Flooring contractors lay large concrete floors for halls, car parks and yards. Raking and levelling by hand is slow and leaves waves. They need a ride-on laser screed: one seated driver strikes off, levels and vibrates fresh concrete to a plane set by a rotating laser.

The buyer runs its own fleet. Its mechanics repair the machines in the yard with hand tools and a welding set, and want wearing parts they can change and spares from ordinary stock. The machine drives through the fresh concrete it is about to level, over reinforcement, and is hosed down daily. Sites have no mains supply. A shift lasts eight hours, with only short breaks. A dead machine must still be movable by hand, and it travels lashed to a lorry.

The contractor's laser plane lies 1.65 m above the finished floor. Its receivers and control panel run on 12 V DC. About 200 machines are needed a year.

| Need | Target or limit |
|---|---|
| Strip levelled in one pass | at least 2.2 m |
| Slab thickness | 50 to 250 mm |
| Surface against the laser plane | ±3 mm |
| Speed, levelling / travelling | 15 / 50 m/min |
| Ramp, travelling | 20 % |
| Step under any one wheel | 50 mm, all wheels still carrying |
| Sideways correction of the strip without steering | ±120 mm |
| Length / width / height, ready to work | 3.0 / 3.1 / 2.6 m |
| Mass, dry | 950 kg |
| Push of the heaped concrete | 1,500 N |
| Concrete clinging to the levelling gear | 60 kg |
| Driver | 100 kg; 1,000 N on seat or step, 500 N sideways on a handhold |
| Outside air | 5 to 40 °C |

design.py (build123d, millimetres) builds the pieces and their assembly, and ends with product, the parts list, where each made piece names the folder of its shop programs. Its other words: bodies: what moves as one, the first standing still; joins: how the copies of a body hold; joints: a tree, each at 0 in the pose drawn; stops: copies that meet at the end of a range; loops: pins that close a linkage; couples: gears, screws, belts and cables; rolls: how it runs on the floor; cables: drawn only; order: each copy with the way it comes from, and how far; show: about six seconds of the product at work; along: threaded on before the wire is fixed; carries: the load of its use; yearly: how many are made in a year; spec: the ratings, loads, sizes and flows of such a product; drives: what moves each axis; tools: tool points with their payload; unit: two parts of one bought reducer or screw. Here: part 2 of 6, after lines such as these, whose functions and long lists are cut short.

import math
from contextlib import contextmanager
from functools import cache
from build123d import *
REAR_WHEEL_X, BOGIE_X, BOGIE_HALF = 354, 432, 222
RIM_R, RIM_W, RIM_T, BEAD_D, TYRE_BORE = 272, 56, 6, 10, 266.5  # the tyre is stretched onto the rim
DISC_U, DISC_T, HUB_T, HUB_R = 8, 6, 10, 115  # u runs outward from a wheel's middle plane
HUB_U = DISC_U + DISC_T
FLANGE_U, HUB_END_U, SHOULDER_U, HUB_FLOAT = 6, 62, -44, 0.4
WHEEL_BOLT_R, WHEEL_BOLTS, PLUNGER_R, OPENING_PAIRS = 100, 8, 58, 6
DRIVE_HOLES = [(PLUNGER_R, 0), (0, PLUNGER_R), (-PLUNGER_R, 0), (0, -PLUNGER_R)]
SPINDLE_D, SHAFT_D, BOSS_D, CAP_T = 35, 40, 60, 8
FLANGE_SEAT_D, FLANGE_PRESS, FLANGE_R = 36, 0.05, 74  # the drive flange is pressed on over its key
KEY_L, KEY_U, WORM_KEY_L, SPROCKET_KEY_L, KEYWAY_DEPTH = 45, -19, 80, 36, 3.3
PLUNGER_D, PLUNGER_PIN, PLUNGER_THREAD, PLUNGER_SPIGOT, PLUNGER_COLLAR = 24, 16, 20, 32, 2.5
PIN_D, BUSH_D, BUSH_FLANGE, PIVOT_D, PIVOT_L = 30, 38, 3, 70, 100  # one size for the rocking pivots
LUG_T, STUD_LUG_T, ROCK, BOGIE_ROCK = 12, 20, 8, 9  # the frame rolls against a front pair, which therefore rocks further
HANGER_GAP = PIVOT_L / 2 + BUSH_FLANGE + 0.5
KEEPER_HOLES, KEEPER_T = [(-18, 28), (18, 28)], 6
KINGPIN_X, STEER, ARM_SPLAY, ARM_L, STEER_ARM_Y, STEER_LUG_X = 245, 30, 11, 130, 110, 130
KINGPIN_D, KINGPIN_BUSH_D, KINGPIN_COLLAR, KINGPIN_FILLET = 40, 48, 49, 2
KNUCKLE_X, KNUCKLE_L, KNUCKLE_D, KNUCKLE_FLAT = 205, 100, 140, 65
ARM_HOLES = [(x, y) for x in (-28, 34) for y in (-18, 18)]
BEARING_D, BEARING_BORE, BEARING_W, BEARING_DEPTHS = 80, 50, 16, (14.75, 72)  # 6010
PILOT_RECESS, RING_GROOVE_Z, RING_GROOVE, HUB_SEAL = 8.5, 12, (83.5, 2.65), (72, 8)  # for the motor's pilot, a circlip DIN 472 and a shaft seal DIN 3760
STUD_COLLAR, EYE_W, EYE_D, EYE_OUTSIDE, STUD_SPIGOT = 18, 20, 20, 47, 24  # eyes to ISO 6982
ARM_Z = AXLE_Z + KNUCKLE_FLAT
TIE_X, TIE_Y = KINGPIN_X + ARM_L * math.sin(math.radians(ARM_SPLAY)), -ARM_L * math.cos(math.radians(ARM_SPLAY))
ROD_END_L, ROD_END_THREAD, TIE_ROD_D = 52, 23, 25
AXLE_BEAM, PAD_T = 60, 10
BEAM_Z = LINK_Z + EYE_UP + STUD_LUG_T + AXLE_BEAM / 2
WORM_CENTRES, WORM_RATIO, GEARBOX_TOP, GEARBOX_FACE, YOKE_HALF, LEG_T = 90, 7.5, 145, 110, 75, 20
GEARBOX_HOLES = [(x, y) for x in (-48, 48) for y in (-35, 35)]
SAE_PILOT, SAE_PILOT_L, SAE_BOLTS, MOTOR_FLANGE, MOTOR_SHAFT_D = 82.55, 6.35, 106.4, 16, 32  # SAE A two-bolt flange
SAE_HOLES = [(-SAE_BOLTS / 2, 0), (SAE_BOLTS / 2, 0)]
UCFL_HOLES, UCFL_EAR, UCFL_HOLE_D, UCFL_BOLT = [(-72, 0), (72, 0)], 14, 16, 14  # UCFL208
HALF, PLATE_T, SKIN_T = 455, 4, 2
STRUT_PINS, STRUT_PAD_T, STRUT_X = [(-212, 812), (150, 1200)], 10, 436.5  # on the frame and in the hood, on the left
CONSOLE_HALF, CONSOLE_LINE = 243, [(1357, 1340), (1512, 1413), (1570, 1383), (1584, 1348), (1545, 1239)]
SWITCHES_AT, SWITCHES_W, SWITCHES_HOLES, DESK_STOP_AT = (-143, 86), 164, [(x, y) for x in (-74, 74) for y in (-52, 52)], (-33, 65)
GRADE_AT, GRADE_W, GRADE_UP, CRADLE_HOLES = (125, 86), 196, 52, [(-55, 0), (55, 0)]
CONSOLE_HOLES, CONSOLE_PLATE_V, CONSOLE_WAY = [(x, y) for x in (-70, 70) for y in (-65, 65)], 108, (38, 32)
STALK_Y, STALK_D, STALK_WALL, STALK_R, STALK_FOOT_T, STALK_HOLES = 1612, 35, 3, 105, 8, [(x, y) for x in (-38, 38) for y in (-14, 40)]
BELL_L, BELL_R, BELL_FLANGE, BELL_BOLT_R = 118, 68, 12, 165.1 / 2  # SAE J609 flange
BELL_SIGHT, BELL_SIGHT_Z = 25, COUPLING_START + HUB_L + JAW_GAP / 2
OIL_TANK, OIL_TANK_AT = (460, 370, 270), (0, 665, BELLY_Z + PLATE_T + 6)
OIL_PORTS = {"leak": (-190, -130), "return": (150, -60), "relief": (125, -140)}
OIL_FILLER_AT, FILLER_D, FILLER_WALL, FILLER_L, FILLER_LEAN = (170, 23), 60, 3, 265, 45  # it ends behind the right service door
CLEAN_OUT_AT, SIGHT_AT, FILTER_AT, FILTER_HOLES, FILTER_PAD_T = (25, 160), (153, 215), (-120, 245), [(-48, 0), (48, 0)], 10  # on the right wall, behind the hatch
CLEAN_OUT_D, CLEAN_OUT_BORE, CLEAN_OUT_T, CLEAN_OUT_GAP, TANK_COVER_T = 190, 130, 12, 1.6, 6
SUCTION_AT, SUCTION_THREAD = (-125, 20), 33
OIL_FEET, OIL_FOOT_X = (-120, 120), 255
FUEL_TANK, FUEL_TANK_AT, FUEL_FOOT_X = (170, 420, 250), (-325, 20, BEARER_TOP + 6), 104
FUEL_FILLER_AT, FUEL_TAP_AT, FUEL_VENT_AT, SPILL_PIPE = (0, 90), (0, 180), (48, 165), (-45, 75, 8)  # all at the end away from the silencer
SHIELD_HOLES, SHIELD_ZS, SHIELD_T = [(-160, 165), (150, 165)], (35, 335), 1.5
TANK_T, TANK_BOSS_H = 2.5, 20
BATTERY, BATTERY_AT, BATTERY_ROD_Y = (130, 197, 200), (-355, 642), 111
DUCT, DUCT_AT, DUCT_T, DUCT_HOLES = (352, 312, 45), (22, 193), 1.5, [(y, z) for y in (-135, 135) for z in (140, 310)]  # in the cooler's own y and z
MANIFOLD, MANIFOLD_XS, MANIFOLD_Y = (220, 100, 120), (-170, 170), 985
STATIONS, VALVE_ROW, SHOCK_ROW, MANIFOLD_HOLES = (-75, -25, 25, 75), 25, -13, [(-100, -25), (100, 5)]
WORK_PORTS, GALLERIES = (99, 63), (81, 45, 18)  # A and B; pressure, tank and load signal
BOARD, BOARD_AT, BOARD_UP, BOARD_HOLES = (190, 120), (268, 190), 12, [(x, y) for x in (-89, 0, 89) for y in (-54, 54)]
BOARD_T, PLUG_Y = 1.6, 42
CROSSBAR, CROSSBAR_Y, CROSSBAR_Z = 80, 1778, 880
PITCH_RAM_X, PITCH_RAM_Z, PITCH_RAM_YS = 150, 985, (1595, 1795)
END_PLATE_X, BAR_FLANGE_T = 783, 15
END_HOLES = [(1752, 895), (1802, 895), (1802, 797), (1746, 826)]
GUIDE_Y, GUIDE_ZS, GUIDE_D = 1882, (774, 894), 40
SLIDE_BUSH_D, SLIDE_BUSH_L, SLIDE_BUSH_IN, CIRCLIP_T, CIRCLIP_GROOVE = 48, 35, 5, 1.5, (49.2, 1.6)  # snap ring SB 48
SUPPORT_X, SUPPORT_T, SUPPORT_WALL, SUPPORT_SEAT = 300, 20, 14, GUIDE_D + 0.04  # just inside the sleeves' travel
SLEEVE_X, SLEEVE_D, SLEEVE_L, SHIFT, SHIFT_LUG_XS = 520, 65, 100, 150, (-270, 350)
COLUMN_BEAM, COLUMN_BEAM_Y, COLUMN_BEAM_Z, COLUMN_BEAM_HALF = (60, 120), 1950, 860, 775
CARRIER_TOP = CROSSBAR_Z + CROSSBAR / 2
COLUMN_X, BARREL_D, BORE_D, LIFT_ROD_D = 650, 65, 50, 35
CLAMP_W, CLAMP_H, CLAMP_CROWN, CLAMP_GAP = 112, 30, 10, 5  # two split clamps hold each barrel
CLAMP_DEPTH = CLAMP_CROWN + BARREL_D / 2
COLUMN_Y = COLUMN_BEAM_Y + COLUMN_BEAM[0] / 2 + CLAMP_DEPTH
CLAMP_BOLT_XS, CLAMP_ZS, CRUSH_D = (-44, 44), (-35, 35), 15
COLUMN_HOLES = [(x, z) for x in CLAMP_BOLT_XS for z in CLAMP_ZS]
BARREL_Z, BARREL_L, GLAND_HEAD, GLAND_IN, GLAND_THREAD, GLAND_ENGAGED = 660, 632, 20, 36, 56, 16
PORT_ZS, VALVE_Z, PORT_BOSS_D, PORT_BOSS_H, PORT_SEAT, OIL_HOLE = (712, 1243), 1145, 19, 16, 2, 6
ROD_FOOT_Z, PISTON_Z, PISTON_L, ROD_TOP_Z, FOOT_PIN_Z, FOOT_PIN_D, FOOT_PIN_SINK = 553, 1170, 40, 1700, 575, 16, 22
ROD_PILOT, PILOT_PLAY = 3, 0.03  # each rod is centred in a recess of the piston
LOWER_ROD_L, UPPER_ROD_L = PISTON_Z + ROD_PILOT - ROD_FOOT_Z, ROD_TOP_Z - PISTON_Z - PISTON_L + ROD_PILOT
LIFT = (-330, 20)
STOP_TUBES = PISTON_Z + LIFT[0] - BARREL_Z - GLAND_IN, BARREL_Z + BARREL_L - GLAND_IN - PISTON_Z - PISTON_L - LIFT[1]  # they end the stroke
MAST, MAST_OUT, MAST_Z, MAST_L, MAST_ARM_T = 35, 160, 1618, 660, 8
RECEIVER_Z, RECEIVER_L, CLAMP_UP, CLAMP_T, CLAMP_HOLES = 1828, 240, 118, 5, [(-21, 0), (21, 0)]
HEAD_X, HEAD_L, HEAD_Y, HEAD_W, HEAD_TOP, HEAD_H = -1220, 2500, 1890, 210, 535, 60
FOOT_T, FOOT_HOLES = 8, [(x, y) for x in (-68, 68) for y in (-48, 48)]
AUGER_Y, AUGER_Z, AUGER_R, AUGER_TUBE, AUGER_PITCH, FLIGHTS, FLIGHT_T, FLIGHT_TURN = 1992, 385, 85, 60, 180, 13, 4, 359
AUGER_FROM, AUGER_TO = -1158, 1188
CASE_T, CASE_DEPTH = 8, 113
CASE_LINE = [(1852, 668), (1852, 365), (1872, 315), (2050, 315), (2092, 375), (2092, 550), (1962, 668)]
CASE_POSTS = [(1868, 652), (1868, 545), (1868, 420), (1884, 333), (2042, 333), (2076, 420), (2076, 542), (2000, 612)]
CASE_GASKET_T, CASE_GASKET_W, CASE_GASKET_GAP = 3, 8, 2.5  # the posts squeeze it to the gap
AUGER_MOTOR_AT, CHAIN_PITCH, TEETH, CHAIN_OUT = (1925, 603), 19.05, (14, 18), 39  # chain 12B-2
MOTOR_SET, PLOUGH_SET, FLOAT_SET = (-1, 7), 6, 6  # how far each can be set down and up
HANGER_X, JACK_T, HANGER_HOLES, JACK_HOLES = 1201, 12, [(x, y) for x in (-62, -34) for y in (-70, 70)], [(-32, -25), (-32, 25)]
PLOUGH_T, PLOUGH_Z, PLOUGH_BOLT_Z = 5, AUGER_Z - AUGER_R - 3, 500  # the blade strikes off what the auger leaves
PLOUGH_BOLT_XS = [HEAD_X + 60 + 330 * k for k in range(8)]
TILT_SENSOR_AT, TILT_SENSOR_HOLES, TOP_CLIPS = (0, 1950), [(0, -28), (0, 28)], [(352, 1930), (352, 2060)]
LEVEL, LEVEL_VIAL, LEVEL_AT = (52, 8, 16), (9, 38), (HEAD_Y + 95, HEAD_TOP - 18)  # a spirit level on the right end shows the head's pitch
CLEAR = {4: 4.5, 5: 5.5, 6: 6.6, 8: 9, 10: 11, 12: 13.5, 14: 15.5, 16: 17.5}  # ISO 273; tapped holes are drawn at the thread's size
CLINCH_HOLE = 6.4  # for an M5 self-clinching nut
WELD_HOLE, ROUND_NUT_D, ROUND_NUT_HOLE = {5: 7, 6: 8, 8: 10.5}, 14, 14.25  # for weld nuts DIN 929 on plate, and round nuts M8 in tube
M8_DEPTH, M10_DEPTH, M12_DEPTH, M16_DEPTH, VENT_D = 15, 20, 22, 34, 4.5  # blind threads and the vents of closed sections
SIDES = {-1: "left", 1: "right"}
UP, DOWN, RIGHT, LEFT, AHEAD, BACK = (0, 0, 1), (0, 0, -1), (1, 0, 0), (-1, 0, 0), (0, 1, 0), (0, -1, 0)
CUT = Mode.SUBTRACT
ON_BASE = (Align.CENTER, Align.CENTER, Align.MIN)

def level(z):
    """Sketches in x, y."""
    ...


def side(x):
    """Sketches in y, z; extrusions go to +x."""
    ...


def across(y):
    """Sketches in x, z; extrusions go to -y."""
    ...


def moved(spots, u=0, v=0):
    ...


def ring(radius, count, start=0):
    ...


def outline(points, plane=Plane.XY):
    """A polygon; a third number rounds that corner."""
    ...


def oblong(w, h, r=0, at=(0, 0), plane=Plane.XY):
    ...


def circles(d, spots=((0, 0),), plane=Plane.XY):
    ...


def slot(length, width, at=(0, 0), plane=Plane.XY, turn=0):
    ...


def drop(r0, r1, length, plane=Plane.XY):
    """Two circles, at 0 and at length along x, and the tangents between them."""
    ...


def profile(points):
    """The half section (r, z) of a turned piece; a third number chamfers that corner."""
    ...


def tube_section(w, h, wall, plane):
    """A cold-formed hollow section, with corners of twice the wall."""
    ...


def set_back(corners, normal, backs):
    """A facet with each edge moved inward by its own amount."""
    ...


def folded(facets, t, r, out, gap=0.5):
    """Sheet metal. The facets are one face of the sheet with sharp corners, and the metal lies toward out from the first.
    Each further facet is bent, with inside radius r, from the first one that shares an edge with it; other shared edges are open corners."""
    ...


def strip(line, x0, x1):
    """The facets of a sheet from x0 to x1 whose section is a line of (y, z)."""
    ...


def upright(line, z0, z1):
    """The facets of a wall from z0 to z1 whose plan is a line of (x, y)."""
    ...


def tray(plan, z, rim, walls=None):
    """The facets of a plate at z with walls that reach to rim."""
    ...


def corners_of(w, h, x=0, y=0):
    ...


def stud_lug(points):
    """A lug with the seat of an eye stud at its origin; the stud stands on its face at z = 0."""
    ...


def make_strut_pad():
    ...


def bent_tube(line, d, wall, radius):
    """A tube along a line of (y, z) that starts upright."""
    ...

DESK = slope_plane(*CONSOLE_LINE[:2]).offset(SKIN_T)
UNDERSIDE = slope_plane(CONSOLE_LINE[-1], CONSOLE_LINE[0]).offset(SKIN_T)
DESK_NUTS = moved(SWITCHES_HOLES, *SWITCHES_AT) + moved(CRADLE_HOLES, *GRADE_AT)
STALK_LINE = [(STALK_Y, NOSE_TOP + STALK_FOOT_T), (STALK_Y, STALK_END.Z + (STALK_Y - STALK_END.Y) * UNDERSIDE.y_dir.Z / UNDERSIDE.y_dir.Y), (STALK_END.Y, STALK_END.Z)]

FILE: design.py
def make_console_top():
    with BuildPart() as p:
        add(folded(strip(CONSOLE_LINE, -CONSOLE_HALF, CONSOLE_HALF), SKIN_T, 3, UP))
        extrude(oblong(SWITCHES_W - 32, 84, 5, SWITCHES_AT, DESK), amount=-SKIN_T, mode=CUT)
        extrude(circles(22.5, [DESK_STOP_AT], DESK), amount=-SKIN_T, mode=CUT)  # IEC 60947 panel hole
        extrude(circles(CLINCH_HOLE, DESK_NUTS, DESK), amount=-SKIN_T, mode=CUT)
        extrude(circles(25, [GRADE_AT], DESK), amount=-SKIN_T, mode=CUT)
    return p.part


def make_console_pan():
    floor = strip([CONSOLE_LINE[-1], CONSOLE_LINE[0]], -CONSOLE_HALF, CONSOLE_HALF)
    with BuildPart() as p:
        add(folded([*floor, *[[(s * CONSOLE_HALF, *c) for c in CONSOLE_LINE] for s in SIDES]], SKIN_T, 3, DOWN))
        extrude(oblong(124, 114, 10, (0, CONSOLE_PLATE_V), UNDERSIDE), amount=-SKIN_T, mode=CUT)
        extrude(circles(CLINCH_HOLE, moved(CONSOLE_HOLES, 0, CONSOLE_PLATE_V), UNDERSIDE), amount=-SKIN_T, mode=CUT)
    return p.part


def make_console_plate():
    with BuildPart() as p:
        extrude(oblong(165, 155, 8), amount=5)
        extrude(circles(CLEAR[5], CONSOLE_HOLES), amount=5, mode=CUT)
        extrude(circles(40, [(CONSOLE_WAY[0], -CONSOLE_WAY[1])]), amount=5, mode=CUT)
    return p.part


def make_stalk():
    return bent_tube(STALK_LINE, STALK_D, STALK_WALL, STALK_R)


def make_stalk_foot():
    with BuildPart() as p:
        extrude(oblong(104, 82, 8, (0, 13)), amount=STALK_FOOT_T)
        extrude(circles(CLEAR[8], STALK_HOLES), amount=STALK_FOOT_T, mode=CUT)
    return p.part


def make_cradle():
    with BuildPart() as p:
        add(folded(tray(corners_of(GRADE_W, 44), 3, GRADE_UP + 20, (1, 3)), 3, 3, DOWN))
        extrude(circles(CLEAR[5], CRADLE_HOLES), amount=3, mode=CUT)
        extrude(circles(25), amount=3, mode=CUT)
        extrude(circles(CLEAR[10], [(0, GRADE_UP)], Plane.YZ), amount=GRADE_W, both=True, mode=CUT)
    return p.part


# ---------------------------------------------------------------- wheels; z is the axle, and points outward
def make_wheel_disc():
    with BuildPart() as p:
        extrude(circles(2 * (RIM_R - RIM_T) - 0.4), amount=DISC_T)
        extrude(circles(2 * FLANGE_R + 8), amount=DISC_T, mode=CUT)
        extrude(circles(CLEAR[10], ring(WHEEL_BOLT_R, WHEEL_BOLTS, 22.5)), amount=DISC_T, mode=CUT)
        with BuildSketch() as bell:
            add(Pos(186, 0) * drop(8, 33, 48))
            Circle(254, mode=Mode.INTERSECT)
        with BuildSketch():
            with PolarLocations(0, OPENING_PAIRS):
                add(Pos(130, 0) * drop(9, 34, 52))
            with PolarLocations(0, OPENING_PAIRS, 180 / OPENING_PAIRS):
                add(bell.sketch)
        extrude(amount=DISC_T, mode=CUT)
    return p.part


RIM_GAP = 0.2  # degrees left at the welded seam of rim and bead


def make_wheel_rim():
    with BuildPart() as p:
        revolve(oblong(RIM_T, RIM_W, 0, (RIM_R - RIM_T / 2, 0), Plane.XZ), Axis.Z, 360 - RIM_GAP)
    return p.part


def make_rim_bead():
    with BuildPart() as p:
        revolve(circles(BEAD_D, [(RIM_R, 0)], Plane.XZ), Axis.Z, 360 - RIM_GAP)
    return p.part


def make_hub_plate():
    with BuildPart() as p:
        extrude(circles(2 * HUB_R), amount=HUB_T)
        extrude(circles(BOSS_D + 0.3), amount=HUB_T, mode=CUT)
        extrude(circles(CLEAR[10], ring(WHEEL_BOLT_R, WHEEL_BOLTS, 22.5)), amount=HUB_T, mode=CUT)
        extrude(circles(PLUNGER_SPIGOT + 0.3, [(PLUNGER_R, 0)]), amount=HUB_T, mode=CUT)
    return p.part


def make_plunger_boss():  # M24 x 2; it carries the drive pin right up to the drive flange
    r, end = PLUNGER_SPIGOT / 2, PLUNGER_COLLAR - PLUNGER_THREAD
    with BuildPart() as p:
        revolve(profile([(PLUNGER_D / 2, end), (r, end, 0.5), (r, 0), (r + 3, 0), (r + 3, PLUNGER_COLLAR, 0.5), (PLUNGER_D / 2, PLUNGER_COLLAR)]), Axis.Z)
    return p.part


def make_hub_boss():  # runs free on the spindle when the drive pin is drawn
    bore, r, end = SPINDLE_D / 2 + 0.05, BOSS_D / 2, HUB_END_U - HUB_FLOAT
    with BuildPart() as p:
        revolve(profile([(bore, FLANGE_U, 1), (r + 4, FLANGE_U, 0.5), (r + 4, HUB_U, 0.5), (r, HUB_U), (r, end, 1), (bore, end, 1)]), Axis.Z)
    return p.part


def keyway(d, w, depth, z=0):
    """The section of a keyway along +x, in a bore of diameter d."""
    return oblong(d / 2 + depth, w, 0, ((d / 2 + depth) / 2, 0), level(z))


def key_seat(d, w, length, z, depth=5):
    """The floor of a DIN 6885 key seat on the +x side of a shaft."""
    return slot(length, w, (0, z), side(d / 2 - depth), 90)


def make_drive_flange():
    bore = FLANGE_SEAT_D / 2
    with BuildPart() as p:
        revolve(profile([(bore, SHOULDER_U, 0.5), (BOSS_D / 2, SHOULDER_U, 1), (BOSS_D / 2, -8), (FLANGE_R, -8, 1), (FLANGE_R, FLANGE_U, 1), (bore, FLANGE_U, 0.5)]), Axis.Z)
        extrude(keyway(FLANGE_SEAT_D, 10, KEYWAY_DEPTH, SHOULDER_U), amount=FLANGE_U - SHOULDER_U, mode=CUT)
        extrude(circles(PLUNGER_PIN + 0.25, DRIVE_HOLES), amount=10, both=True, mode=CUT)
    return p.part


def make_end_cap():
    with BuildPart() as p:
        revolve(profile([(CLEAR[12] / 2, 0), (29, 0, 0.5), (29, CAP_T, 1.5), (13.5, CAP_T), (CLEAR[12] / 2, CAP_T - 13.5 + CLEAR[12] / 2)]), Axis.Z)
    return p.part


def tapped_end(d, z, way, depth):
    """The corners of a blind thread in a shaft's end at z, from its mouth inward: the thread, the drilled hole under it, and the drill's point."""
    core = {6: 5, 8: 6.8, 12: 10.2}[d] / 2
    return [(d / 2, z, 0.5), (d / 2, z - way * depth), (core, z - way * depth), (core, z - way * (depth + 6)), (0, z - way * (depth + 6 + 0.6 * core))]


def wheel_seats(z):
    """The corners of a shaft from its shoulder outward, for a wheel at z: the drive flange's seat, the spindle and the cap's thread."""
    seat, spindle = (FLANGE_SEAT_D + FLANGE_PRESS) / 2, SPINDLE_D / 2 - 0.02
    return [(seat, z + SHOULDER_U), (seat, z + FLANGE_U - 2), (spindle, z + FLANGE_U - 0.5), (spindle, z + HUB_END_U, 1), *tapped_end(12, z + HUB_END_U, 1, 26)]


def make_front_shaft():
    half = [(SHAFT_D / 2 - 0.01, BOGIE_HALF + SHOULDER_U, 0.5), *wheel_seats(BOGIE_HALF)]
    with BuildPart() as p:
        revolve(profile(half + [(c[0], -c[1], *c[2:]) for c in half[::-1]]), Axis.Z)
        extrude(key_seat(SHAFT_D, 12, WORM_KEY_L, 0), amount=6, mode=CUT)
        for s in SIDES:
            extrude(key_seat(FLANGE_SEAT_D, 10, KEY_L, s * (BOGIE_HALF + KEY_U)), amount=6, mode=CUT)
    return p.part


KNUCKLE_U = KNUCKLE_X - REAR_WHEEL_X
SOCKET_U, SOCKET_KEYWAY, SOCKET_L = KNUCKLE_U + 10, 44, 56


def make_stub_axle():  # the socket's keyway runs out in a groove
    seat, socket = BEARING_BORE / 2 + 0.005, MOTOR_SHAFT_D / 2
    start, a, b = SOCKET_U, KNUCKLE_U + BEARING_DEPTHS[0] + BEARING_W, KNUCKLE_U + BEARING_DEPTHS[1]
    run_out = groove(socket, start + SOCKET_KEYWAY + 2.5, socket + 3.6, 5)
    with BuildPart() as p:
        revolve(profile([(0, start + SOCKET_L), (socket, start + SOCKET_L), *run_out[::-1], (socket, start, 0.5), (seat, start, 1), (seat, a), (28.5, a, 0.5), (28.5, b, 0.5), (seat, b), (seat, SHOULDER_U, 1),
                         *wheel_seats(0)]), Axis.Z)
        extrude(keyway(MOTOR_SHAFT_D, 10, KEYWAY_DEPTH, start), amount=SOCKET_KEYWAY, mode=CUT)
        extrude(key_seat(FLANGE_SEAT_D, 10, KEY_L, KEY_U), amount=6, mode=CUT)
    return p.part


# ---------------------------------------------------------------- pivots, steering and bogies
def pivot_boss(bush):
    bore, end = bush / 2, PIVOT_L / 2
    with BuildPart() as p:
        revolve(profile([(bore, -end, 1), (PIVOT_D / 2, -end, 1), (PIVOT_D / 2, end, 1), (bore, end, 1)]), Axis.Z)
        extrude(circles(6, plane=Plane.YZ), amount=PIVOT_D, mode=CUT)  # grease nipple
    return p.part


def make_pivot_boss():
    return pivot_boss(BUSH_D)


def make_kingpin_boss():
    return pivot_boss(KINGPIN_BUSH_D)


def flanged_bush(pin, outside, mouth):  # its bore closes by 0.05 when it is pressed in
    bore, r, flange = pin / 2 + 0.04, outside / 2 + 0.025, outside / 2 + 5.5
    with BuildPart() as p:
        revolve(profile([(bore, -30, 0.5), (r, -30, 1), (r, 0), (flange, 0), (flange, BUSH_FLANGE, 0.5), (bore, BUSH_FLANGE, mouth)]), Axis.Z)
    return p.part


def make_pivot_bush():
    return flanged_bush(PIN_D, BUSH_D, 0.8)


def make_kingpin_bush():
    return flanged_bush(KINGPIN_D, KINGPIN_BUSH_D, KINGPIN_FILLET)


PIN_R, KEEPER_Z, KEEPER_SLOT, KEEPER_FLOOR = PIN_D / 2 - 0.02, HANGER_GAP + LUG_T, KEEPER_T + 0.4, 10


def make_pivot_pin():
    r, face = PIN_R, KEEPER_Z
    with BuildPart() as p:
        revolve(profile([(0, -face - 2), (r, -face - 2, 1.5), (r, face + 14, 1), (0, face + 14)]), Axis.Z)
        extrude(oblong(PIN_D, 10, 0, (0, KEEPER_FLOOR + 5), level(face)), amount=KEEPER_SLOT, mode=CUT)  # for the keeper, DIN 15058
    return p.part


def make_pin_keeper():
    with BuildPart() as p:
        extrude(oblong(62, 31, 4, (0, 25.7)), amount=KEEPER_T)
        extrude(circles(CLEAR[8], KEEPER_HOLES), amount=KEEPER_T, mode=CUT)
    return p.part


def make_eye_stud():  # the pin of every cylinder eye and rod end
    top, r = STUD_COLLAR + EYE_W + 0.5, EYE_D / 2 - 0.04
    with BuildPart() as p:
        revolve(profile([(0, 1 - STUD_LUG_T), (STUD_SPIGOT / 2, 1 - STUD_LUG_T, 1), (STUD_SPIGOT / 2, 0), (17, 0), (17, STUD_COLLAR, 1), (r, STUD_COLLAR), (r, top, 1), *tapped_end(8, top, 1, 17)]), Axis.Z)
    return p.part


COPE_D = PIVOT_D + 0.2


def make_axle_beam():
    with BuildPart() as p:
        extrude(tube_section(AXLE_BEAM, AXLE_BEAM, 5, Plane.YZ), amount=KINGPIN_X - 21, both=True)
        extrude(circles(COPE_D, [(-KINGPIN_X, 0), (KINGPIN_X, 0)]), amount=AXLE_BEAM, both=True, mode=CUT)  # coped for the kingpin bosses
        extrude(circles(VENT_D), amount=-AXLE_BEAM, mode=CUT)  # vent
    return p.part


def make_axle_pad():
    with BuildPart() as p:
        extrude(oblong(130, 140, 8), amount=PAD_T)
    return p.part


def make_steering_lug():
    return stud_lug([(-26, 26, 24), (-45, -STEER_ARM_Y + 30), (-45, -STEER_ARM_Y - 18), (45, -STEER_ARM_Y - 18), (45, -STEER_ARM_Y + 30), (26, 26, 24)])


ARM_SCREWS, ARM_THREAD = [(y, KINGPIN_X - KNUCKLE_X + x) for x, y in ARM_HOLES], 17.5


def make_knuckle():  # z = 0 is the motor's face, +y is up
    r, pilot, seat, floor = KNUCKLE_D / 2, SAE_PILOT / 2 + 0.02, BEARING_D / 2 + 0.01, BEARING_DEPTHS[1] + BEARING_W  # the outer rings stand still, and slide in
    clip = groove(seat, RING_GROOVE_Z + RING_GROOVE[1] / 2, RING_GROOVE[0] / 2, RING_GROOVE[1])
    top = across(KNUCKLE_FLAT)
    with BuildPart() as p:
        revolve(profile([(pilot, 0, 0.5), (r, 0, 1.5), (r, KNUCKLE_L, 4), (HUB_SEAL[0] / 2, KNUCKLE_L, 1), (HUB_SEAL[0] / 2, floor), (seat, floor), *clip[::-1], (seat, PILOT_RECESS, 0.5), (pilot, PILOT_RECESS)]), Axis.Z)
        extrude(oblong(KNUCKLE_D, KNUCKLE_L, 0, (0, KNUCKLE_L / 2), top), amount=-10, mode=CUT)
        add(blind_holes(10, ARM_THREAD, ARM_SCREWS, top), mode=CUT)
        add(blind_holes(12, M12_DEPTH, [(y, x) for x, y in SAE_HOLES], Plane.XY), mode=CUT)
    return p.part


def make_bearing_spacer():  # between the outer rings, so that circlip and shoulder locate both
    length = BEARING_DEPTHS[1] - BEARING_DEPTHS[0] - BEARING_W - 0.1
    with BuildPart() as p:
        revolve(profile([(36.5, 0, 0.5), (BEARING_D / 2 - 0.3, 0, 0.5), (BEARING_D / 2 - 0.3, length, 0.5), (36.5, length, 0.5)]), Axis.Z)
    return p.part


def blind_holes(d, depth, spots, plane, pitch=None):
    """Blind threads that run along the plane's normal, with the drilled hole and its point under each."""
    pitch = pitch or {8: 1.25, 10: 1.5, 12: 1.75, 16: 2}[d]
    core, floor = math.floor((d - pitch) * 10 + 0.5) / 20, depth + 2 * pitch
    with BuildPart() as hole:
        revolve(profile([(0, 0), (d / 2, 0), (d / 2, depth), (core, depth), (core, floor), (0, floor + 0.6 * core)]), Axis.Z)
    return [plane * Pos(*c) * hole.part for c in spots]


def make_steering_arm():  # turned over for the left side
    tie = (TIE_X - KINGPIN_X, TIE_Y)
    with BuildPart() as p:
        extrude(outline([(-39, -32, 8), (tie[0] - 27, tie[1] - 25, 20), (tie[0] + 22, tie[1] - 25, 20), (48, -32), (48, 32, 8), (24, STEER_ARM_Y + 25, 20), (-24, STEER_ARM_Y + 25, 20), (-39, 32, 8)]), amount=STUD_LUG_T / 2, both=True)
        extrude(circles(STUD_SPIGOT + 0.3, [tie, (0, STEER_ARM_Y)]), amount=STUD_LUG_T, both=True, mode=CUT)
        extrude(circles(KINGPIN_D + 0.3), amount=STUD_LUG_T, both=True, mode=CUT)
        extrude(circles(CLEAR[10], ARM_HOLES), amount=STUD_LUG_T, both=True, mode=CUT)
    return p.part


KINGPIN_SHOULDER = BEAM_Z - PIVOT_L / 2 - BUSH_FLANGE - ARM_Z - STUD_LUG_T
KINGPIN_TOP = KINGPIN_SHOULDER + 2 * HANGER_GAP - 0.5


def make_kingpin():
    r, collar = KINGPIN_D / 2 - 0.02, KINGPIN_COLLAR / 2
    with BuildPart() as p:
        revolve(profile([(0, 4 - STUD_LUG_T), (KINGPIN_D / 2, 4 - STUD_LUG_T, 1), (KINGPIN_D / 2, 0), (collar, 0), (collar, KINGPIN_SHOULDER, 0.3), (r, KINGPIN_SHOULDER), (r, KINGPIN_TOP, 1.5), *tapped_end(12, KINGPIN_TOP, 1, 26)]), Axis.Z)
        fillet(p.edges().filter_by(GeomType.CIRCLE).filter_by_position(Axis.Z, KINGPIN_SHOULDER - 0.1, KINGPIN_SHOULDER + 0.1).sort_by(SortBy.RADIUS)[0], KINGPIN_FILLET)
    return p.part


TIE_END, TIE_THREAD = TIE_X - ROD_END_L + ROD_END_THREAD - 3, 33


def make_tie_rod():  # M16 x 1.5 at both ends sets the toe
    run_out, shoulder = TIE_END - TIE_THREAD, TIE_END - TIE_THREAD - 3.15
    half = [(TIE_ROD_D / 2, shoulder, 0.5), (6.8, shoulder), (6.8, run_out), (8, run_out), (8, TIE_END, 1), (0, TIE_END)]
    with BuildPart() as p:
        revolve(profile(half + [(c[0], -c[1], *c[2:]) for c in half[::-1]]), Axis.Z)
    return p.part


def make_yoke_top():
    with BuildPart() as p:
        extrude(oblong(2 * (YOKE_HALF + LEG_T + 8), 140, 8), amount=PAD_T)
        extrude(circles(CLEAR[10], GEARBOX_HOLES), amount=PAD_T, mode=CUT)
    return p.part


def make_yoke_leg():
    with BuildPart() as p:
        extrude(outline([(-64, GEARBOX_TOP), (-56, -25, 40), (-26, -96, 20), (26, -96, 20), (56, -25, 40), (64, GEARBOX_TOP)]), amount=LEG_T)
        extrude(circles(56), amount=LEG_T, mode=CUT)
        extrude(circles(UCFL_BOLT, [(y, x) for x, y in UCFL_HOLES]), amount=LEG_T, mode=CUT)
    return p.part


# ---------------------------------------------------------------- power pack, all of it
BELL_BOLTS = ring(BELL_BOLT_R, 4, 45)


def make_bell_housing():
    bore = SAE_PILOT / 2 + 0.02
    with BuildPart() as p:
        revolve(profile([(bore, -4, 0.5), (54.97, -4, 1), (54.97, 0), (97, 0, 0.5), (97, BELL_FLANGE, 1), (BELL_R, BELL_FLANGE), (BELL_R, BELL_L, 1), (bore, BELL_L, 0.5)]), Axis.Z)
        extrude(circles(CLEAR[10], BELL_BOLTS), amount=BELL_FLANGE, mode=CUT)
        add(blind_holes(10, M10_DEPTH, SAE_HOLES, Plane((0, 0, BELL_L), RIGHT, DOWN)), mode=CUT)
        extrude(circles(BELL_SIGHT, [(0, BELL_SIGHT_Z)], Plane.XZ), amount=BELL_R + 2, mode=CUT)  # underneath, to look at the spider
    return p.part


def tank_shell(size, walls, holes=()):
    """The bottom with some of the four walls."""
    with BuildPart() as p:
        add(folded(tray(corners_of(*size[:2]), TANK_T, size[2], walls), TANK_T, 3, DOWN))
        for d, spot, plane in holes:
            extrude(circles(d, [spot], plane), amount=TANK_T, mode=CUT)
    return p.part


def tank_lid(size, walls, holes):
    """The top with the other walls."""
    with BuildPart() as p:
        add(folded(tray(corners_of(*size[:2]), size[2], TANK_T, walls), TANK_T, 3, UP))
        for d, spots in holes:
            extrude(circles(d, spots, level(size[2])), amount=TANK_T, mode=CUT)
    return p.part


def tank_foot(hole_x):
    with BuildPart() as p:
        extrude(oblong(2 * hole_x + 26, 40, 5), amount=6)
        extrude(circles(CLEAR[8], [(-hole_x, 0), (hole_x, 0)]), amount=6, mode=CUT)
    return p.part


def make_oil_tank_shell():
    wall = side(OIL_TANK[0] / 2)
    return tank_shell(OIL_TANK, (1, 3), [(32.3, (0, 0), Plane.XY), (32.3, SIGHT_AT, wall), (CLEAN_OUT_BORE, CLEAN_OUT_AT, wall)])


def make_oil_tank_lid():
    return tank_lid(OIL_TANK, (0, 2), [(32.3, OIL_PORTS.values()), (SUCTION_THREAD + 10.3, [SUCTION_AT]), (FILLER_D - 10, [OIL_FILLER_AT])])


def make_oil_tank_foot():
    return tank_foot(OIL_FOOT_X)


def make_fuel_tank_shell():
    return tank_shell(FUEL_TANK, (1,))


def make_fuel_tank_lid():
    return tank_lid(FUEL_TANK, (0, 2, 3), [(32.3, [FUEL_TAP_AT, FUEL_VENT_AT]), (52.3, [FUEL_FILLER_AT])])


def make_fuel_tank_foot():
    return tank_foot(FUEL_FOOT_X)


def tank_boss(thread):
    r = thread / 2
    with BuildPart() as p:
        revolve(profile([(r, -TANK_T), (r + 5, -TANK_T, 0.5), (r + 5, 0), (r + 8, 0), (r + 8, TANK_BOSS_H, 1), (r, TANK_BOSS_H)]), Axis.Z)
    return p.part


def make_tank_boss():  # M22 x 1.5, ISO 9974
    return tank_boss(22)


def make_suction_boss():  # M33 x 2, ISO 9974
    return tank_boss(SUCTION_THREAD)


def make_filler_neck():  # M56 x 2 for the cap
    with BuildPart() as p:
        revolve(profile([(23, -TANK_T, 0.5), (26, -TANK_T, 0.5), (26, 0), (29, 0), (29, 16), (26.3, 16), (26.3, 21), (28, 21), (28, 35, 1.5), (23, 35, 0.5)]), Axis.Z)
    return p.part


def make_filler_pipe():  # mitred where it stands on the oil tank
    with BuildPart() as p:
        with BuildSketch(level(-FILLER_D)):
            Circle(FILLER_D / 2)
            Circle(FILLER_D / 2 - FILLER_WALL, mode=CUT)
        extrude(amount=FILLER_D + FILLER_L)
        split(bisect_by=Plane.XY.rotated((0, -FILLER_LEAN, 0)))
    return p.part


CLEAN_OUT_HOLES = ring((CLEAN_OUT_D + CLEAN_OUT_BORE) / 4, 6, 30)


def clean_out_disc(t, bore, holes):
    with BuildPart() as p:
        extrude(circles(CLEAN_OUT_D), amount=t)
        extrude(circles(holes, CLEAN_OUT_HOLES), amount=t, mode=CUT)
        if bore:
            extrude(circles(bore), amount=t, mode=CUT)
    return p.part


def make_tank_ring():  # welded round the clean-out opening, inside and outside
    return clean_out_disc(CLEAN_OUT_T, CLEAN_OUT_BORE + 6, 8)


def make_tank_gasket():
    return clean_out_disc(2, CLEAN_OUT_BORE + 6, CLEAR[8])


def make_tank_cover():
    return clean_out_disc(TANK_COVER_T, 0, CLEAR[8])


def make_filter_pad():
    with BuildPart() as p:
        extrude(oblong(120, 36, 6), amount=FILTER_PAD_T)
        extrude(circles(8, FILTER_HOLES), amount=FILTER_PAD_T, mode=CUT)
    return p.part


def make_shield_pad():
    return make_strut_pad()


def make_heat_shield():  # stands off the petrol tank toward cylinder and silencer; drawn in the tank's own place
    x, back = (size / 2 + TANK_T + STRUT_PAD_T for size in FUEL_TANK[:2])
    with BuildPart() as p:
        add(folded(upright([(x, FUEL_TANK[1] / 2), (x, -back), (10 - FUEL_TANK[0] / 2, -back)], *SHIELD_ZS), SHIELD_T, 2, RIGHT))
        extrude(circles(CLEAR[8], SHIELD_HOLES, side(x)), amount=SHIELD_T, mode=CUT)
    return p.part


def make_cooler_duct():  # leads outside air from grille and side vents to the cooler, past the engine's hot air
    with BuildPart() as p:
        add(folded(tray(corners_of(*DUCT[:2], *DUCT_AT), DUCT_T, DUCT[2]), DUCT_T, 2, DOWN))
        extrude(oblong(250, 250, 10, (0, 170)), amount=DUCT_T, mode=CUT)
        extrude(circles(CLEAR[6], DUCT_HOLES), amount=DUCT_T, mode=CUT)
    return p.part


def make_battery_frame():
    with BuildPart() as p:
        extrude(oblong(BATTERY[0] + 24, BATTERY[1] + 50, 6), amount=8)
        extrude(oblong(BATTERY[0] + 1, BATTERY[1] + 1, 6), amount=8, mode=CUT)
        extrude(circles(8, [(0, -BATTERY_ROD_Y), (0, BATTERY_ROD_Y)]), amount=8, mode=CUT)
    return p.part


def make_battery_bar():
    with BuildPart() as p:
        extrude(oblong(30, 2 * BATTERY_ROD_Y + 24, 5), amount=5)
        extrude(circles(CLEAR[6], [(0, -BATTERY_ROD_Y), (0, BATTERY_ROD_Y)]), amount=5, mode=CUT)
    return p.part


CAVITY_THREAD, MOUTH_OVER, MOUTH_DEPTH, LEAD_IN_R = 15, 1.8, 2.4, 8  # the O-ring under a cartridge's hexagon lies in the mouth
VALVE_CAVITY = 22, [(20.5, 26), (19, 45.5), (18, 62), (17, 81.5), (16, 91)], (11, MANIFOLD[2] - GALLERIES[2])  # thread; diameter and depth of each land, and of the nose
SHOCK_CAVITY = 20, [(18.5, 26), (17, 41)], (10, MANIFOLD[2] - WORK_PORTS[1])
CAVITIES = {VALVE_ROW: VALVE_CAVITY, SHOCK_ROW: SHOCK_CAVITY}
PORT_D, GALLERY_D, PORT_THREAD, GALLERY_THREADS = 8, 11.5, 13, (18, 18, 14)


def cavity(thread, lands, nose):
    """A cartridge's cavity along +z. A round lead-in takes each seal onto its land, which it reaches before the next cross hole."""
    mouth, (core, first), (last, floor) = (thread + MOUTH_OVER) / 2, lands[0], lands[-1]
    with BuildPart(mode=Mode.PRIVATE) as p:
        with BuildSketch(Plane.XZ):
            with BuildLine():
                Polyline((0, 0), (mouth, 0), (mouth, MOUTH_DEPTH), (thread / 2, MOUTH_DEPTH), (thread / 2, CAVITY_THREAD), (core / 2, CAVITY_THREAD), (core / 2, first))
                for (wide, z), (narrow, end) in zip(lands, lands[1:]):
                    rise = (wide - narrow) / 2
                    lead_in = TangentArc((wide / 2, z), (narrow / 2, z + math.sqrt(rise * (2 * LEAD_IN_R - rise))), tangent=(0, 1))
                    Line(lead_in @ 1, (narrow / 2, end))
                Polyline((last / 2, floor), (nose[0] / 2, floor + 0.3 * (last - nose[0])), (nose[0] / 2, nose[1]), (0, nose[1] + 0.3 * nose[0]), (0, 0))
            make_face()
        revolve(axis=Axis.Z)
    return p.part


def make_manifold():  # pressure, tank and signal galleries run through four valves; the two work ports of each pass a shock valve's cavity to the milled back
    w, d, h = MANIFOLD
    with BuildPart() as p:
        Box(w, d, h, align=ON_BASE)
        for y, sizes in CAVITIES.items():
            add([Plane((x, y, h), RIGHT, DOWN) * cavity(*sizes) for x in STATIONS], mode=CUT)
        ports = [(x, z) for x in STATIONS for z in WORK_PORTS]
        extrude(circles(PORT_D, ports, across(VALVE_ROW)), amount=d, mode=CUT)
        add(blind_holes(14, PORT_THREAD, ports, Plane((0, -d / 2, 0), LEFT, AHEAD), 1.5), mode=CUT)  # M14 x 1.5, ISO 9974
        extrude(circles(GALLERY_D, [(VALVE_ROW, z) for z in GALLERIES], Plane.YZ), amount=w, both=True, mode=CUT)
        for s in SIDES:
            for thread, z in zip(GALLERY_THREADS, GALLERIES):
                add(blind_holes(thread, PORT_THREAD, [(0, 0)], Plane((s * w / 2, VALVE_ROW, z), z_dir=(-s, 0, 0)), 1.5), mode=CUT)  # M18 and M14 x 1.5, ISO 9974
        add(blind_holes(8, M8_DEPTH, MANIFOLD_HOLES, Plane.XY), mode=CUT)
    return p.part


def make_driver_board():
    with BuildPart() as p:
        extrude(oblong(*BOARD), amount=BOARD_T)
        extrude(circles(4.3, BOARD_HOLES), amount=BOARD_T, mode=CUT)
    return p.part


# ---------------------------------------------------------------- carrier
def make_crossbar():
    with BuildPart() as p:
        extrude(tube_section(CROSSBAR, CROSSBAR, 5, Plane.YZ), amount=END_PLATE_X - BAR_FLANGE_T, both=True)
        extrude(circles(VENT_D), amount=-CROSSBAR, mode=CUT)  # vent
    return p.part


def make_crossbar_flange():
    with BuildPart() as p:
        extrude(outline([(1724, 930, 5), (1724, 810, 10), (1785, 776, 10), (1830, 776, 5), (1830, 930, 5)], Plane.YZ), amount=BAR_FLANGE_T / 2, both=True)
        extrude(circles(12, END_HOLES, Plane.YZ), amount=BAR_FLANGE_T, both=True, mode=CUT)
    return p.part


def make_end_plate():
    with BuildPart() as p:
        extrude(outline([(1724, 930, 5), (1724, 810, 10), (1838, 742, 10), (1894, 742), (1910, 758), (1910, 914), (1894, 930)], Plane.YZ), amount=LUG_T / 2, both=True)
        extrude(circles(CLEAR[12], END_HOLES, Plane.YZ), amount=LUG_T, both=True, mode=CUT)
        extrude(circles(CLEAR[16], [(GUIDE_Y, z) for z in GUIDE_ZS], Plane.YZ), amount=LUG_T, both=True, mode=CUT)
    return p.part


def make_pitch_lever():
    foot = CARRIER_TOP - PITCH_RAM_Z
    return stud_lug([(-26, 26, 22), (-47, foot), (13, foot), (26, -20), (26, 26, 22)])


def make_shift_lug():
    root = (COLUMN_BEAM_Y - CROSSBAR_Y) / 2 + 15
    return stud_lug([(-26, 26, 24), (-45, -root), (45, -root), (26, 26, 24)])


def make_guide_rod():
    with BuildPart() as p:
        extrude(circles(GUIDE_D), amount=END_PLATE_X, both=True)
        for s in SIDES:
            add(blind_holes(16, M16_DEPTH, [(0, 0)], Plane((0, 0, s * END_PLATE_X), z_dir=(0, 0, -s))), mode=CUT)
    return p.part


def rod_support(seat):
    """It ties both guide rods to the crossbar; its upper seat is open, so that the shift lug passes over it."""
    face, under, out = CROSSBAR_Y + CROSSBAR / 2, CROSSBAR_Z - CROSSBAR / 2, GUIDE_D / 2 + SUPPORT_WALL
    top, foot = GUIDE_ZS[1] + 12, GUIDE_ZS[0] - out
    with BuildPart() as p:
        extrude(outline([(face - 60, under), (face - 60, under - 20, 5), (GUIDE_Y - out, foot, 30), (GUIDE_Y + out, foot, 30), (GUIDE_Y + out, top, 5), (face, top), (face, under)], Plane.YZ), amount=SUPPORT_T / 2, both=True)
        extrude(circles(seat, [(GUIDE_Y, z) for z in GUIDE_ZS], Plane.YZ), amount=SUPPORT_T, both=True, mode=CUT)
    return p.part


def make_rod_support():
    return rod_support(SUPPORT_SEAT)


COLUMN_BEAM_NUTS = [(0, 0)]  # for the work lamp


def make_column_beam():
    with BuildPart() as p:
        extrude(tube_section(*COLUMN_BEAM, 4, Plane.YZ), amount=COLUMN_BEAM_HALF, both=True)
        extrude(circles(CRUSH_D + 0.25, [h for s in SIDES for h in moved(COLUMN_HOLES, s * COLUMN_X)], Plane.XZ), amount=COLUMN_BEAM[0], both=True, mode=CUT)
        extrude(circles(ROUND_NUT_HOLE, COLUMN_BEAM_NUTS), amount=COLUMN_BEAM[1], mode=CUT)
    return p.part


def make_crush_tube():
    with BuildPart() as p:
        with BuildSketch():
            Circle(CRUSH_D / 2)
            Circle(CLEAR[10] / 2, mode=CUT)
        extrude(amount=COLUMN_BEAM[0] / 2, both=True)
    return p.part


def make_column_beam_cap():
    with BuildPart() as p:
        extrude(oblong(COLUMN_BEAM[0] - 4, COLUMN_BEAM[1] - 4, 6), amount=PLATE_T)
    return p.part

def make_sleeve_cheek():
    back, low, high = COLUMN_BEAM_Y - COLUMN_BEAM[0] / 2, GUIDE_ZS[0] - 44, GUIDE_ZS[1] + 44
    foot = COLUMN_BEAM_Z - COLUMN_BEAM[1] / 2
    with BuildPart() as p:
        extrude(outline([(GUIDE_Y - 44, high, 40), (GUIDE_Y - 44, low, 40), (GUIDE_Y + 40, low, 30), (back + 45, foot), (back, foot), (back, CARRIER_TOP), (back + 35, CARRIER_TOP), (back + 20, high, 10)], Plane.YZ), amount=LUG_T / 2, both=True)
        extrude(circles(SLEEVE_D - 4.7, [(GUIDE_Y, z) for z in GUIDE_ZS], Plane.YZ), amount=LUG_T, both=True, mode=CUT)
    return p.part


def make_slide_sleeve():
    end, r, bore = SLEEVE_L / 2, SLEEVE_D / 2, SLIDE_BUSH_D / 2
    ledge = end - SLIDE_BUSH_IN
    floor, lip = ledge - SLIDE_BUSH_L, ledge + CIRCLIP_GROOVE[1]
    seat = [(bore, end, 1), (bore, lip), (CIRCLIP_GROOVE[0] / 2, lip), (CIRCLIP_GROOVE[0] / 2, ledge), (bore, ledge), (bore, floor), (bore - 1, floor)]  # a bush behind a snap ring without lugs
    with BuildPart() as p:
        revolve(profile([(r - 2.5, -end, 1), (r - 2.5, LUG_T / 2), (r - 0.5, LUG_T / 2), (r - 0.5, end, 1), *seat, *[(c[0], -c[1], *c[2:]) for c in seat[::-1]]]), Axis.Z)
    return p.part


def make_slide_bush():
    bore, r = GUIDE_D / 2 + 0.15, SLIDE_BUSH_D / 2 + 0.04
    with BuildPart() as p:
        revolve(profile([(bore, -SLIDE_BUSH_L, 0.5), (r, -SLIDE_BUSH_L, 0.5), (r, 0, 0.5), (bore, 0, 1)]), Axis.Z)
    return p.part


# ---------------------------------------------------------------- lift columns and masts
def make_barrel():
    bore, thread = BORE_D / 2, GLAND_THREAD / 2
    end = [(thread, 0, 0.5), (thread, GLAND_ENGAGED), (thread + 0.3, GLAND_ENGAGED), (thread + 0.3, GLAND_ENGAGED + 5), (bore + 1, GLAND_ENGAGED + 5), (bore, GLAND_ENGAGED + 9)]  # M56 x 2 for a gland
    with BuildPart() as p:
        revolve(profile([*end[::-1], (BARREL_D / 2, 0), (BARREL_D / 2, BARREL_L), *[(c[0], BARREL_L - c[1], *c[2:]) for c in end]]), Axis.Z)
        extrude(circles(OIL_HOLE, [(0, z - BARREL_Z) for z in PORT_ZS], Plane.YZ), amount=BARREL_D, mode=CUT)
        extrude(circles(PORT_BOSS_D + 0.2, [(0, z - BARREL_Z) for z in (*PORT_ZS, VALVE_Z)], side(BARREL_D / 2 - PORT_SEAT)), amount=PORT_SEAT, mode=CUT)  # flat seats for the bosses
    return p.part


def make_column_clamp():  # one half; the origin lies on the barrel's axis
    with BuildPart() as p:
        extrude(oblong(CLAMP_W, CLAMP_DEPTH - CLAMP_GAP / 2, 0, (0, -(CLAMP_DEPTH + CLAMP_GAP / 2) / 2)), amount=CLAMP_H / 2, both=True)
        extrude(circles(BARREL_D), amount=CLAMP_H, both=True, mode=CUT)
        extrude(circles(CLEAR[10], [(x, 0) for x in CLAMP_BOLT_XS], Plane.XZ), amount=CLAMP_DEPTH, mode=CUT)
    return p.part


def make_port_boss():  # M12 x 1.5, ISO 9974
    with BuildPart() as p:
        revolve(profile([(6, -PORT_SEAT), (PORT_BOSS_D / 2, -PORT_SEAT, 0.5), (PORT_BOSS_D / 2, PORT_BOSS_H, 0.5), (6, PORT_BOSS_H, 0.5)]), Axis.Z)
    return p.part


CORD, GROOVE_W, GROOVE_DEPTH, NOSE_GAP = 3, 4.15, 2.5, 0.05  # the gland's O-ring stands still in a groove to ISO 3601
GUIDE_BAND_T, GUIDE_BAND_W, BAND_PLAY, METAL_GAP = 1.5, 9.7, 0.03, 0.2  # rod and piston run on guide bands, ISO 10766, and touch no metal
ROD_SEAL_D, ROD_SEAL_W, WIPER_W, PISTON_SEAL_D = 43, 6.3, 4, 39  # housings to ISO 5597, ISO 6195 and ISO 7425
GLAND_SEAL_Z, ROD_BAND_Z, ROD_SEAL_Z, WIPER_Z, PISTON_BAND_ZS = -30, -17, -4, 16, (9, 31)
ROD_BAND_D, PISTON_BAND_D = LIFT_ROD_D + 2 * (GUIDE_BAND_T + BAND_PLAY), BORE_D - 2 * (GUIDE_BAND_T + BAND_PLAY)
SPANNER_HOLES, ROD_SPANNER_HOLES, SPANNER_D, SPANNER_DEPTH = ring(26.5, 2), ring(11, 2, 90), 5, 6
STUD_SEAL_DEPTH, ROD_LEAD = 2.4, (LIFT_ROD_D / 2 - 1.5, 4)  # the lead-in takes a rod through its seals


def groove(r, z, floor, w=GROOVE_W):
    """The corners of a groove about z, in the order of rising z."""
    return [(r, z - w / 2), (floor, z - w / 2), (floor, z + w / 2), (r, z + w / 2)]


def make_gland():  # from the oil outward: guide band, lip seal and wiper
    bore, nose, thread, mouth = LIFT_ROD_D / 2 + METAL_GAP, BORE_D / 2 - NOSE_GAP, GLAND_THREAD / 2, 20
    seals = [*groove(bore, ROD_BAND_Z, ROD_BAND_D / 2, GUIDE_BAND_W), *groove(bore, ROD_SEAL_Z, ROD_SEAL_D / 2, ROD_SEAL_W), *groove(bore, WIPER_Z, ROD_SEAL_D / 2, WIPER_W)[:3], (mouth, WIPER_Z + WIPER_W / 2)]
    with BuildPart() as p:
        revolve(profile([(bore, -GLAND_IN, 0.5), (nose, -GLAND_IN, 1), *groove(nose, GLAND_SEAL_Z, BORE_D / 2 - GROOVE_DEPTH), (nose, -GLAND_ENGAGED), (thread, -GLAND_ENGAGED, 1.5), (thread, -4.15), (26.5, -4.15), (26.5, 0),
                         (BARREL_D / 2, 0, 0.5), (BARREL_D / 2, GLAND_HEAD, 1), (mouth, GLAND_HEAD, 0.5), *seals[::-1]]), Axis.Z)
        with Locations(*[(*c, GLAND_HEAD) for c in SPANNER_HOLES]):
            Hole(SPANNER_D / 2, SPANNER_DEPTH)  # for a pin spanner
    return p.part


def make_piston():  # a seal between two guide bands; the O-ring in its top shuts the way along the stud
    r, pilot, seat = BORE_D / 2 - METAL_GAP, LIFT_ROD_D / 2 + PILOT_PLAY, PISTON_L - ROD_PILOT
    floor = seat - STUD_SEAL_DEPTH
    low, high = (groove(r, z, PISTON_BAND_D / 2, GUIDE_BAND_W) for z in PISTON_BAND_ZS)
    with BuildPart() as p:
        revolve(profile([(8.1, ROD_PILOT, 0.5), (pilot, ROD_PILOT), (pilot, 0, 0.3), (r, 0, 1), *low, *groove(r, PISTON_L / 2, PISTON_SEAL_D / 2), *high,
                         (r, PISTON_L, 1), (pilot, PISTON_L, 0.3), (pilot, seat), (12, seat, 0.3), (12, floor), (8.1, floor)]), Axis.Z)
    return p.part


def stop_tube(length):
    with BuildPart() as p:
        with BuildSketch():
            Circle(42.4 / 2)  # pipe 42.4 x 3.2
            Circle(LIFT_ROD_D / 2 + 0.5, mode=CUT)
        extrude(amount=length)
    return p.part


def make_lower_stop_tube():
    return stop_tube(STOP_TUBES[0])


def make_upper_stop_tube():
    return stop_tube(STOP_TUBES[1])


def make_lower_rod():
    length, r = LOWER_ROD_L, LIFT_ROD_D / 2
    with BuildPart() as p:
        revolve(profile([(0, 0), (ROD_LEAD[0], 0), (r, ROD_LEAD[1]), (r, length, 0.5), (0, length)]), Axis.Z)
        add(blind_holes(16, M16_DEPTH, [(0, 0)], Plane((0, 0, length), z_dir=DOWN)), mode=CUT)
        with Locations(*[Plane((0, s * r, FOOT_PIN_Z - ROD_FOOT_Z), z_dir=(0, s, 0)) for s in SIDES]):
            CounterSinkHole(FOOT_PIN_D / 2, FOOT_PIN_SINK / 2, LIFT_ROD_D, 90)  # the seals pass over it unharmed
    return p.part


def make_upper_rod():
    length, r = UPPER_ROD_L, LIFT_ROD_D / 2
    with BuildPart() as p:
        revolve(profile([(0, 0), (r, 0, 0.5), (r, length - ROD_LEAD[1]), (ROD_LEAD[0], length), (0, length)]), Axis.Z)
        with Locations(*[(*c, length) for c in ROD_SPANNER_HOLES]):
            Hole(SPANNER_D / 2, SPANNER_DEPTH)  # for a pin spanner
        add(blind_holes(16, M16_DEPTH, [(0, 0)], Plane.XY), mode=CUT)
        add(blind_holes(10, M10_DEPTH, [(0, 0)], Plane((0, 0, length), z_dir=DOWN)), mode=CUT)
    return p.part


def make_mast_arm():
    end = MAST_OUT - MAST / 2
    with BuildPart() as p:
        extrude(outline([(-19, -19, 18), (19, -19, 18), (15, end), (-15, end)]), amount=MAST_ARM_T)
        extrude(circles(CLEAR[10]), amount=MAST_ARM_T, mode=CUT)
    return p.part


def make_mast_brace():
    end, drop_z = MAST_OUT - MAST / 2, MAST_Z + 6 - ROD_TOP_Z
    with BuildPart() as p:
        extrude(outline([(35, 0), (end, drop_z), (end, drop_z + 20), (63, 0)], Plane.YZ), amount=3, both=True)
    return p.part


def make_mast():
    with BuildPart() as p:
        extrude(tube_section(MAST, MAST, 3, Plane.XY), amount=MAST_L)
    return p.part


def make_clamp_bar():  # two screws draw it and the receiver onto the mast
    with BuildPart() as p:
        extrude(oblong(58, 16, 3), amount=CLAMP_T)
        extrude(circles(CLEAR[5], CLAMP_HOLES), amount=CLAMP_T, mode=CUT)
    return p.part


# ---------------------------------------------------------------- head
HEAD_END, HEAD_FRONT = HEAD_X + HEAD_L, HEAD_Y + HEAD_W
HANGER_TOP = HEAD_TOP - PLATE_T
PLOUGH_BOLTS = [(x, PLOUGH_BOLT_Z) for x in PLOUGH_BOLT_XS]


def make_head_beam():
    back, front, low = HEAD_Y + PLATE_T, HEAD_FRONT - PLATE_T, HEAD_TOP - HEAD_H
    rear, top, ahead = strip([(back, low), (back, HANGER_TOP), (front, HANGER_TOP), (front, low)], HEAD_X, HEAD_END)
    bolts = [h for s in SIDES for h in moved(FOOT_HOLES, s * COLUMN_X, COLUMN_Y)] + moved(HANGER_HOLES, HANGER_X, AUGER_Y) + TOP_CLIPS
    with BuildPart() as p:
        add(folded([top, rear, ahead], PLATE_T, 5, UP))
        extrude(circles(CLEAR[10], bolts, level(HEAD_TOP)), amount=-PLATE_T, mode=CUT)
        extrude(circles(CLEAR[12], moved(JACK_HOLES, HANGER_X, AUGER_Y), level(HEAD_TOP)), amount=-PLATE_T, mode=CUT)
        extrude(circles(CLEAR[6], moved(TILT_SENSOR_HOLES, *TILT_SENSOR_AT), level(HEAD_TOP)), amount=-PLATE_T, mode=CUT)
        extrude(circles(CLEAR[10], PLOUGH_BOLTS, across(HEAD_FRONT)), amount=PLATE_T, mode=CUT)
    return p.part


def make_head_end():
    with BuildPart() as p:
        extrude(outline([(0, 0), (HEAD_W, 0), (HEAD_W, HEAD_H, 9), (0, HEAD_H, 9)], Plane.YZ), amount=PLATE_T)
    return p.part


def make_spirit_level():
    """z stands off the head's end, and y is up; the vial lies half sunk in its holder."""
    d, length = LEVEL_VIAL
    with BuildPart() as p:
        extrude(oblong(*LEVEL[:2], 1.5), amount=LEVEL[2])
        extrude(circles(d, [(LEVEL[1] / 2, LEVEL[2] / 2)], Plane.YZ), amount=length / 2, both=True)
    return p.part


def make_case_plate():
    face = side(HEAD_X)
    with BuildPart() as p:
        extrude(outline([(*c, 4) for c in CASE_LINE], face), amount=-CASE_T)
        for d, (y, z) in ((SAE_PILOT + 0.45, AUGER_MOTOR_AT), *[(CLEAR[12], c) for c in moved(SAE_HOLES, *AUGER_MOTOR_AT)]):
            extrude(slot(d + MOTOR_SET[1] - MOTOR_SET[0], d, (y, z + sum(MOTOR_SET) / 2), face, 90), amount=-CASE_T, mode=CUT)  # the motor slides to set the chain's slack
        extrude(circles(56, [(AUGER_Y, AUGER_Z)], face), amount=-CASE_T, mode=CUT)
        extrude(circles(CLEAR[UCFL_BOLT], moved(UCFL_HOLES, AUGER_Y, AUGER_Z), face), amount=-CASE_T, mode=CUT)
        extrude(circles(CLEAR[6], CASE_POSTS, face), amount=-CASE_T, mode=CUT)
    return p.part


def case_plan(inset):
    return [tuple(c)[:2] for c in set_back([Vector(c) for c in CASE_LINE], Vector(UP), [inset] * len(CASE_LINE))]


def case_wall(first, last):
    """The wall round some corners of the case, from a seam in the middle of one side to the next seam; z = 0 lies on the case plate."""
    plan = [Vector(c) for c in case_plan(SKIN_T + 1)]
    line = [(plan[first - 1] + plan[first]) / 2, *plan[first:last + 1], (plan[last] + plan[(last + 1) % len(plan)]) / 2]
    walls = upright([tuple(c)[:2] for c in line], -CASE_DEPTH, -CASE_GASKET_GAP)
    with BuildPart() as p:
        add(folded([walls[1], walls[0], *walls[2:]], SKIN_T, 2, (line[2] - line[1]).cross(Vector(UP))))
    return p.part


def make_case_rear_wall():
    return case_wall(0, 2)


def make_case_front_wall():
    return case_wall(3, 6)


def make_case_cover():  # welded tight all round to the two walls
    with BuildPart() as p:
        extrude(outline([(*c, 4) for c in case_plan(1)], level(-CASE_DEPTH)), amount=-SKIN_T)
        extrude(circles(CLEAR[6], CASE_POSTS, level(-CASE_DEPTH)), amount=-SKIN_T, mode=CUT)
    return p.part


def make_case_gasket():  # keeps grout out and the chain's grease in
    with BuildPart() as p:
        extrude(outline([(*c, 4) for c in CASE_LINE]), amount=-CASE_GASKET_T)
        extrude(outline([(*c, 2) for c in case_plan(CASE_GASKET_W)]), amount=-CASE_GASKET_T, mode=CUT)
    return p.part


def make_case_post():
    with BuildPart() as p:
        revolve(profile([*tapped_end(6, 0, -1, 14)[::-1], (7, 0, 0.5), (7, CASE_DEPTH, 0.5), *tapped_end(6, CASE_DEPTH, 1, 14)]), Axis.Z)
    return p.part


def make_bearing_hanger():  # x = 0 is the inner face of its leg
    top = HANGER_TOP - CASE_T - AUGER_Z
    leg, flange = [(0, -92, -52), (0, 92, -52), (0, 92, top), (0, -92, top)], [(0, -92, top), (0, 92, top), (-76, 92, top), (-76, -92, top)]
    with BuildPart() as p:
        add(folded([leg, flange], CASE_T, 10, RIGHT))
        extrude(circles(56, plane=Plane.YZ), amount=CASE_T, mode=CUT)
        extrude(circles(CLEAR[UCFL_BOLT], UCFL_HOLES, Plane.YZ), amount=CASE_T, mode=CUT)
        extrude(circles(CLEAR[10], HANGER_HOLES, level(top)), amount=CASE_T, mode=CUT)
    return p.part


def make_jack_plate():
    with BuildPart() as p:
        extrude(oblong(76, 176, 6, (-43, 0)), amount=JACK_T)
        extrude(circles(CLEAR[10], HANGER_HOLES), amount=JACK_T, mode=CUT)
        extrude(circles(12, JACK_HOLES), amount=JACK_T, mode=CUT)
    return p.part


def make_foot_plate():
    with BuildPart() as p:
        extrude(oblong(172, 128, 8), amount=FOOT_T)
        extrude(circles(CLEAR[10], FOOT_HOLES), amount=FOOT_T, mode=CUT)
    return p.part


ROLL_SLIDE = math.ceil(math.hypot(2 * COLUMN_X, LIFT[1] - LIFT[0]) - 2 * COLUMN_X)  # how far the right pin travels when the head is tilted most
FOOT_LUG_T, FOOT_SLOT_W, FOOT_SPAN = 10, FOOT_PIN_D + 0.04, LIFT_ROD_D + 1


def foot_lug(slide):
    foot = HEAD_TOP + FOOT_T - FOOT_PIN_Z
    with BuildPart() as p:
        extrude(outline([(-48, foot), (max(48, slide + 32), foot), (slide + 26, 30, 12), (-26, 30, 12)]), amount=FOOT_LUG_T / 2, both=True)
        extrude(slot(FOOT_SLOT_W + 2 + slide, FOOT_SLOT_W, (slide / 2, 0)) if slide else circles(FOOT_PIN_D), amount=FOOT_LUG_T, both=True, mode=CUT)
    return p.part


def make_foot_lug():
    return foot_lug(0)


def make_slotted_lug():
    return foot_lug(ROLL_SLIDE)


def make_auger_tube():
    with BuildPart() as p:
        with BuildSketch():
            Circle(AUGER_TUBE / 2)
            Circle(AUGER_TUBE / 2 - 5, mode=CUT)
        extrude(amount=AUGER_TO - AUGER_FROM)
    return p.part


def flight_half(r):
    """Half the flight's thickness, measured along the auger."""
    return FLIGHT_T / 2 * math.hypot(1, AUGER_PITCH / (2 * math.pi * r))
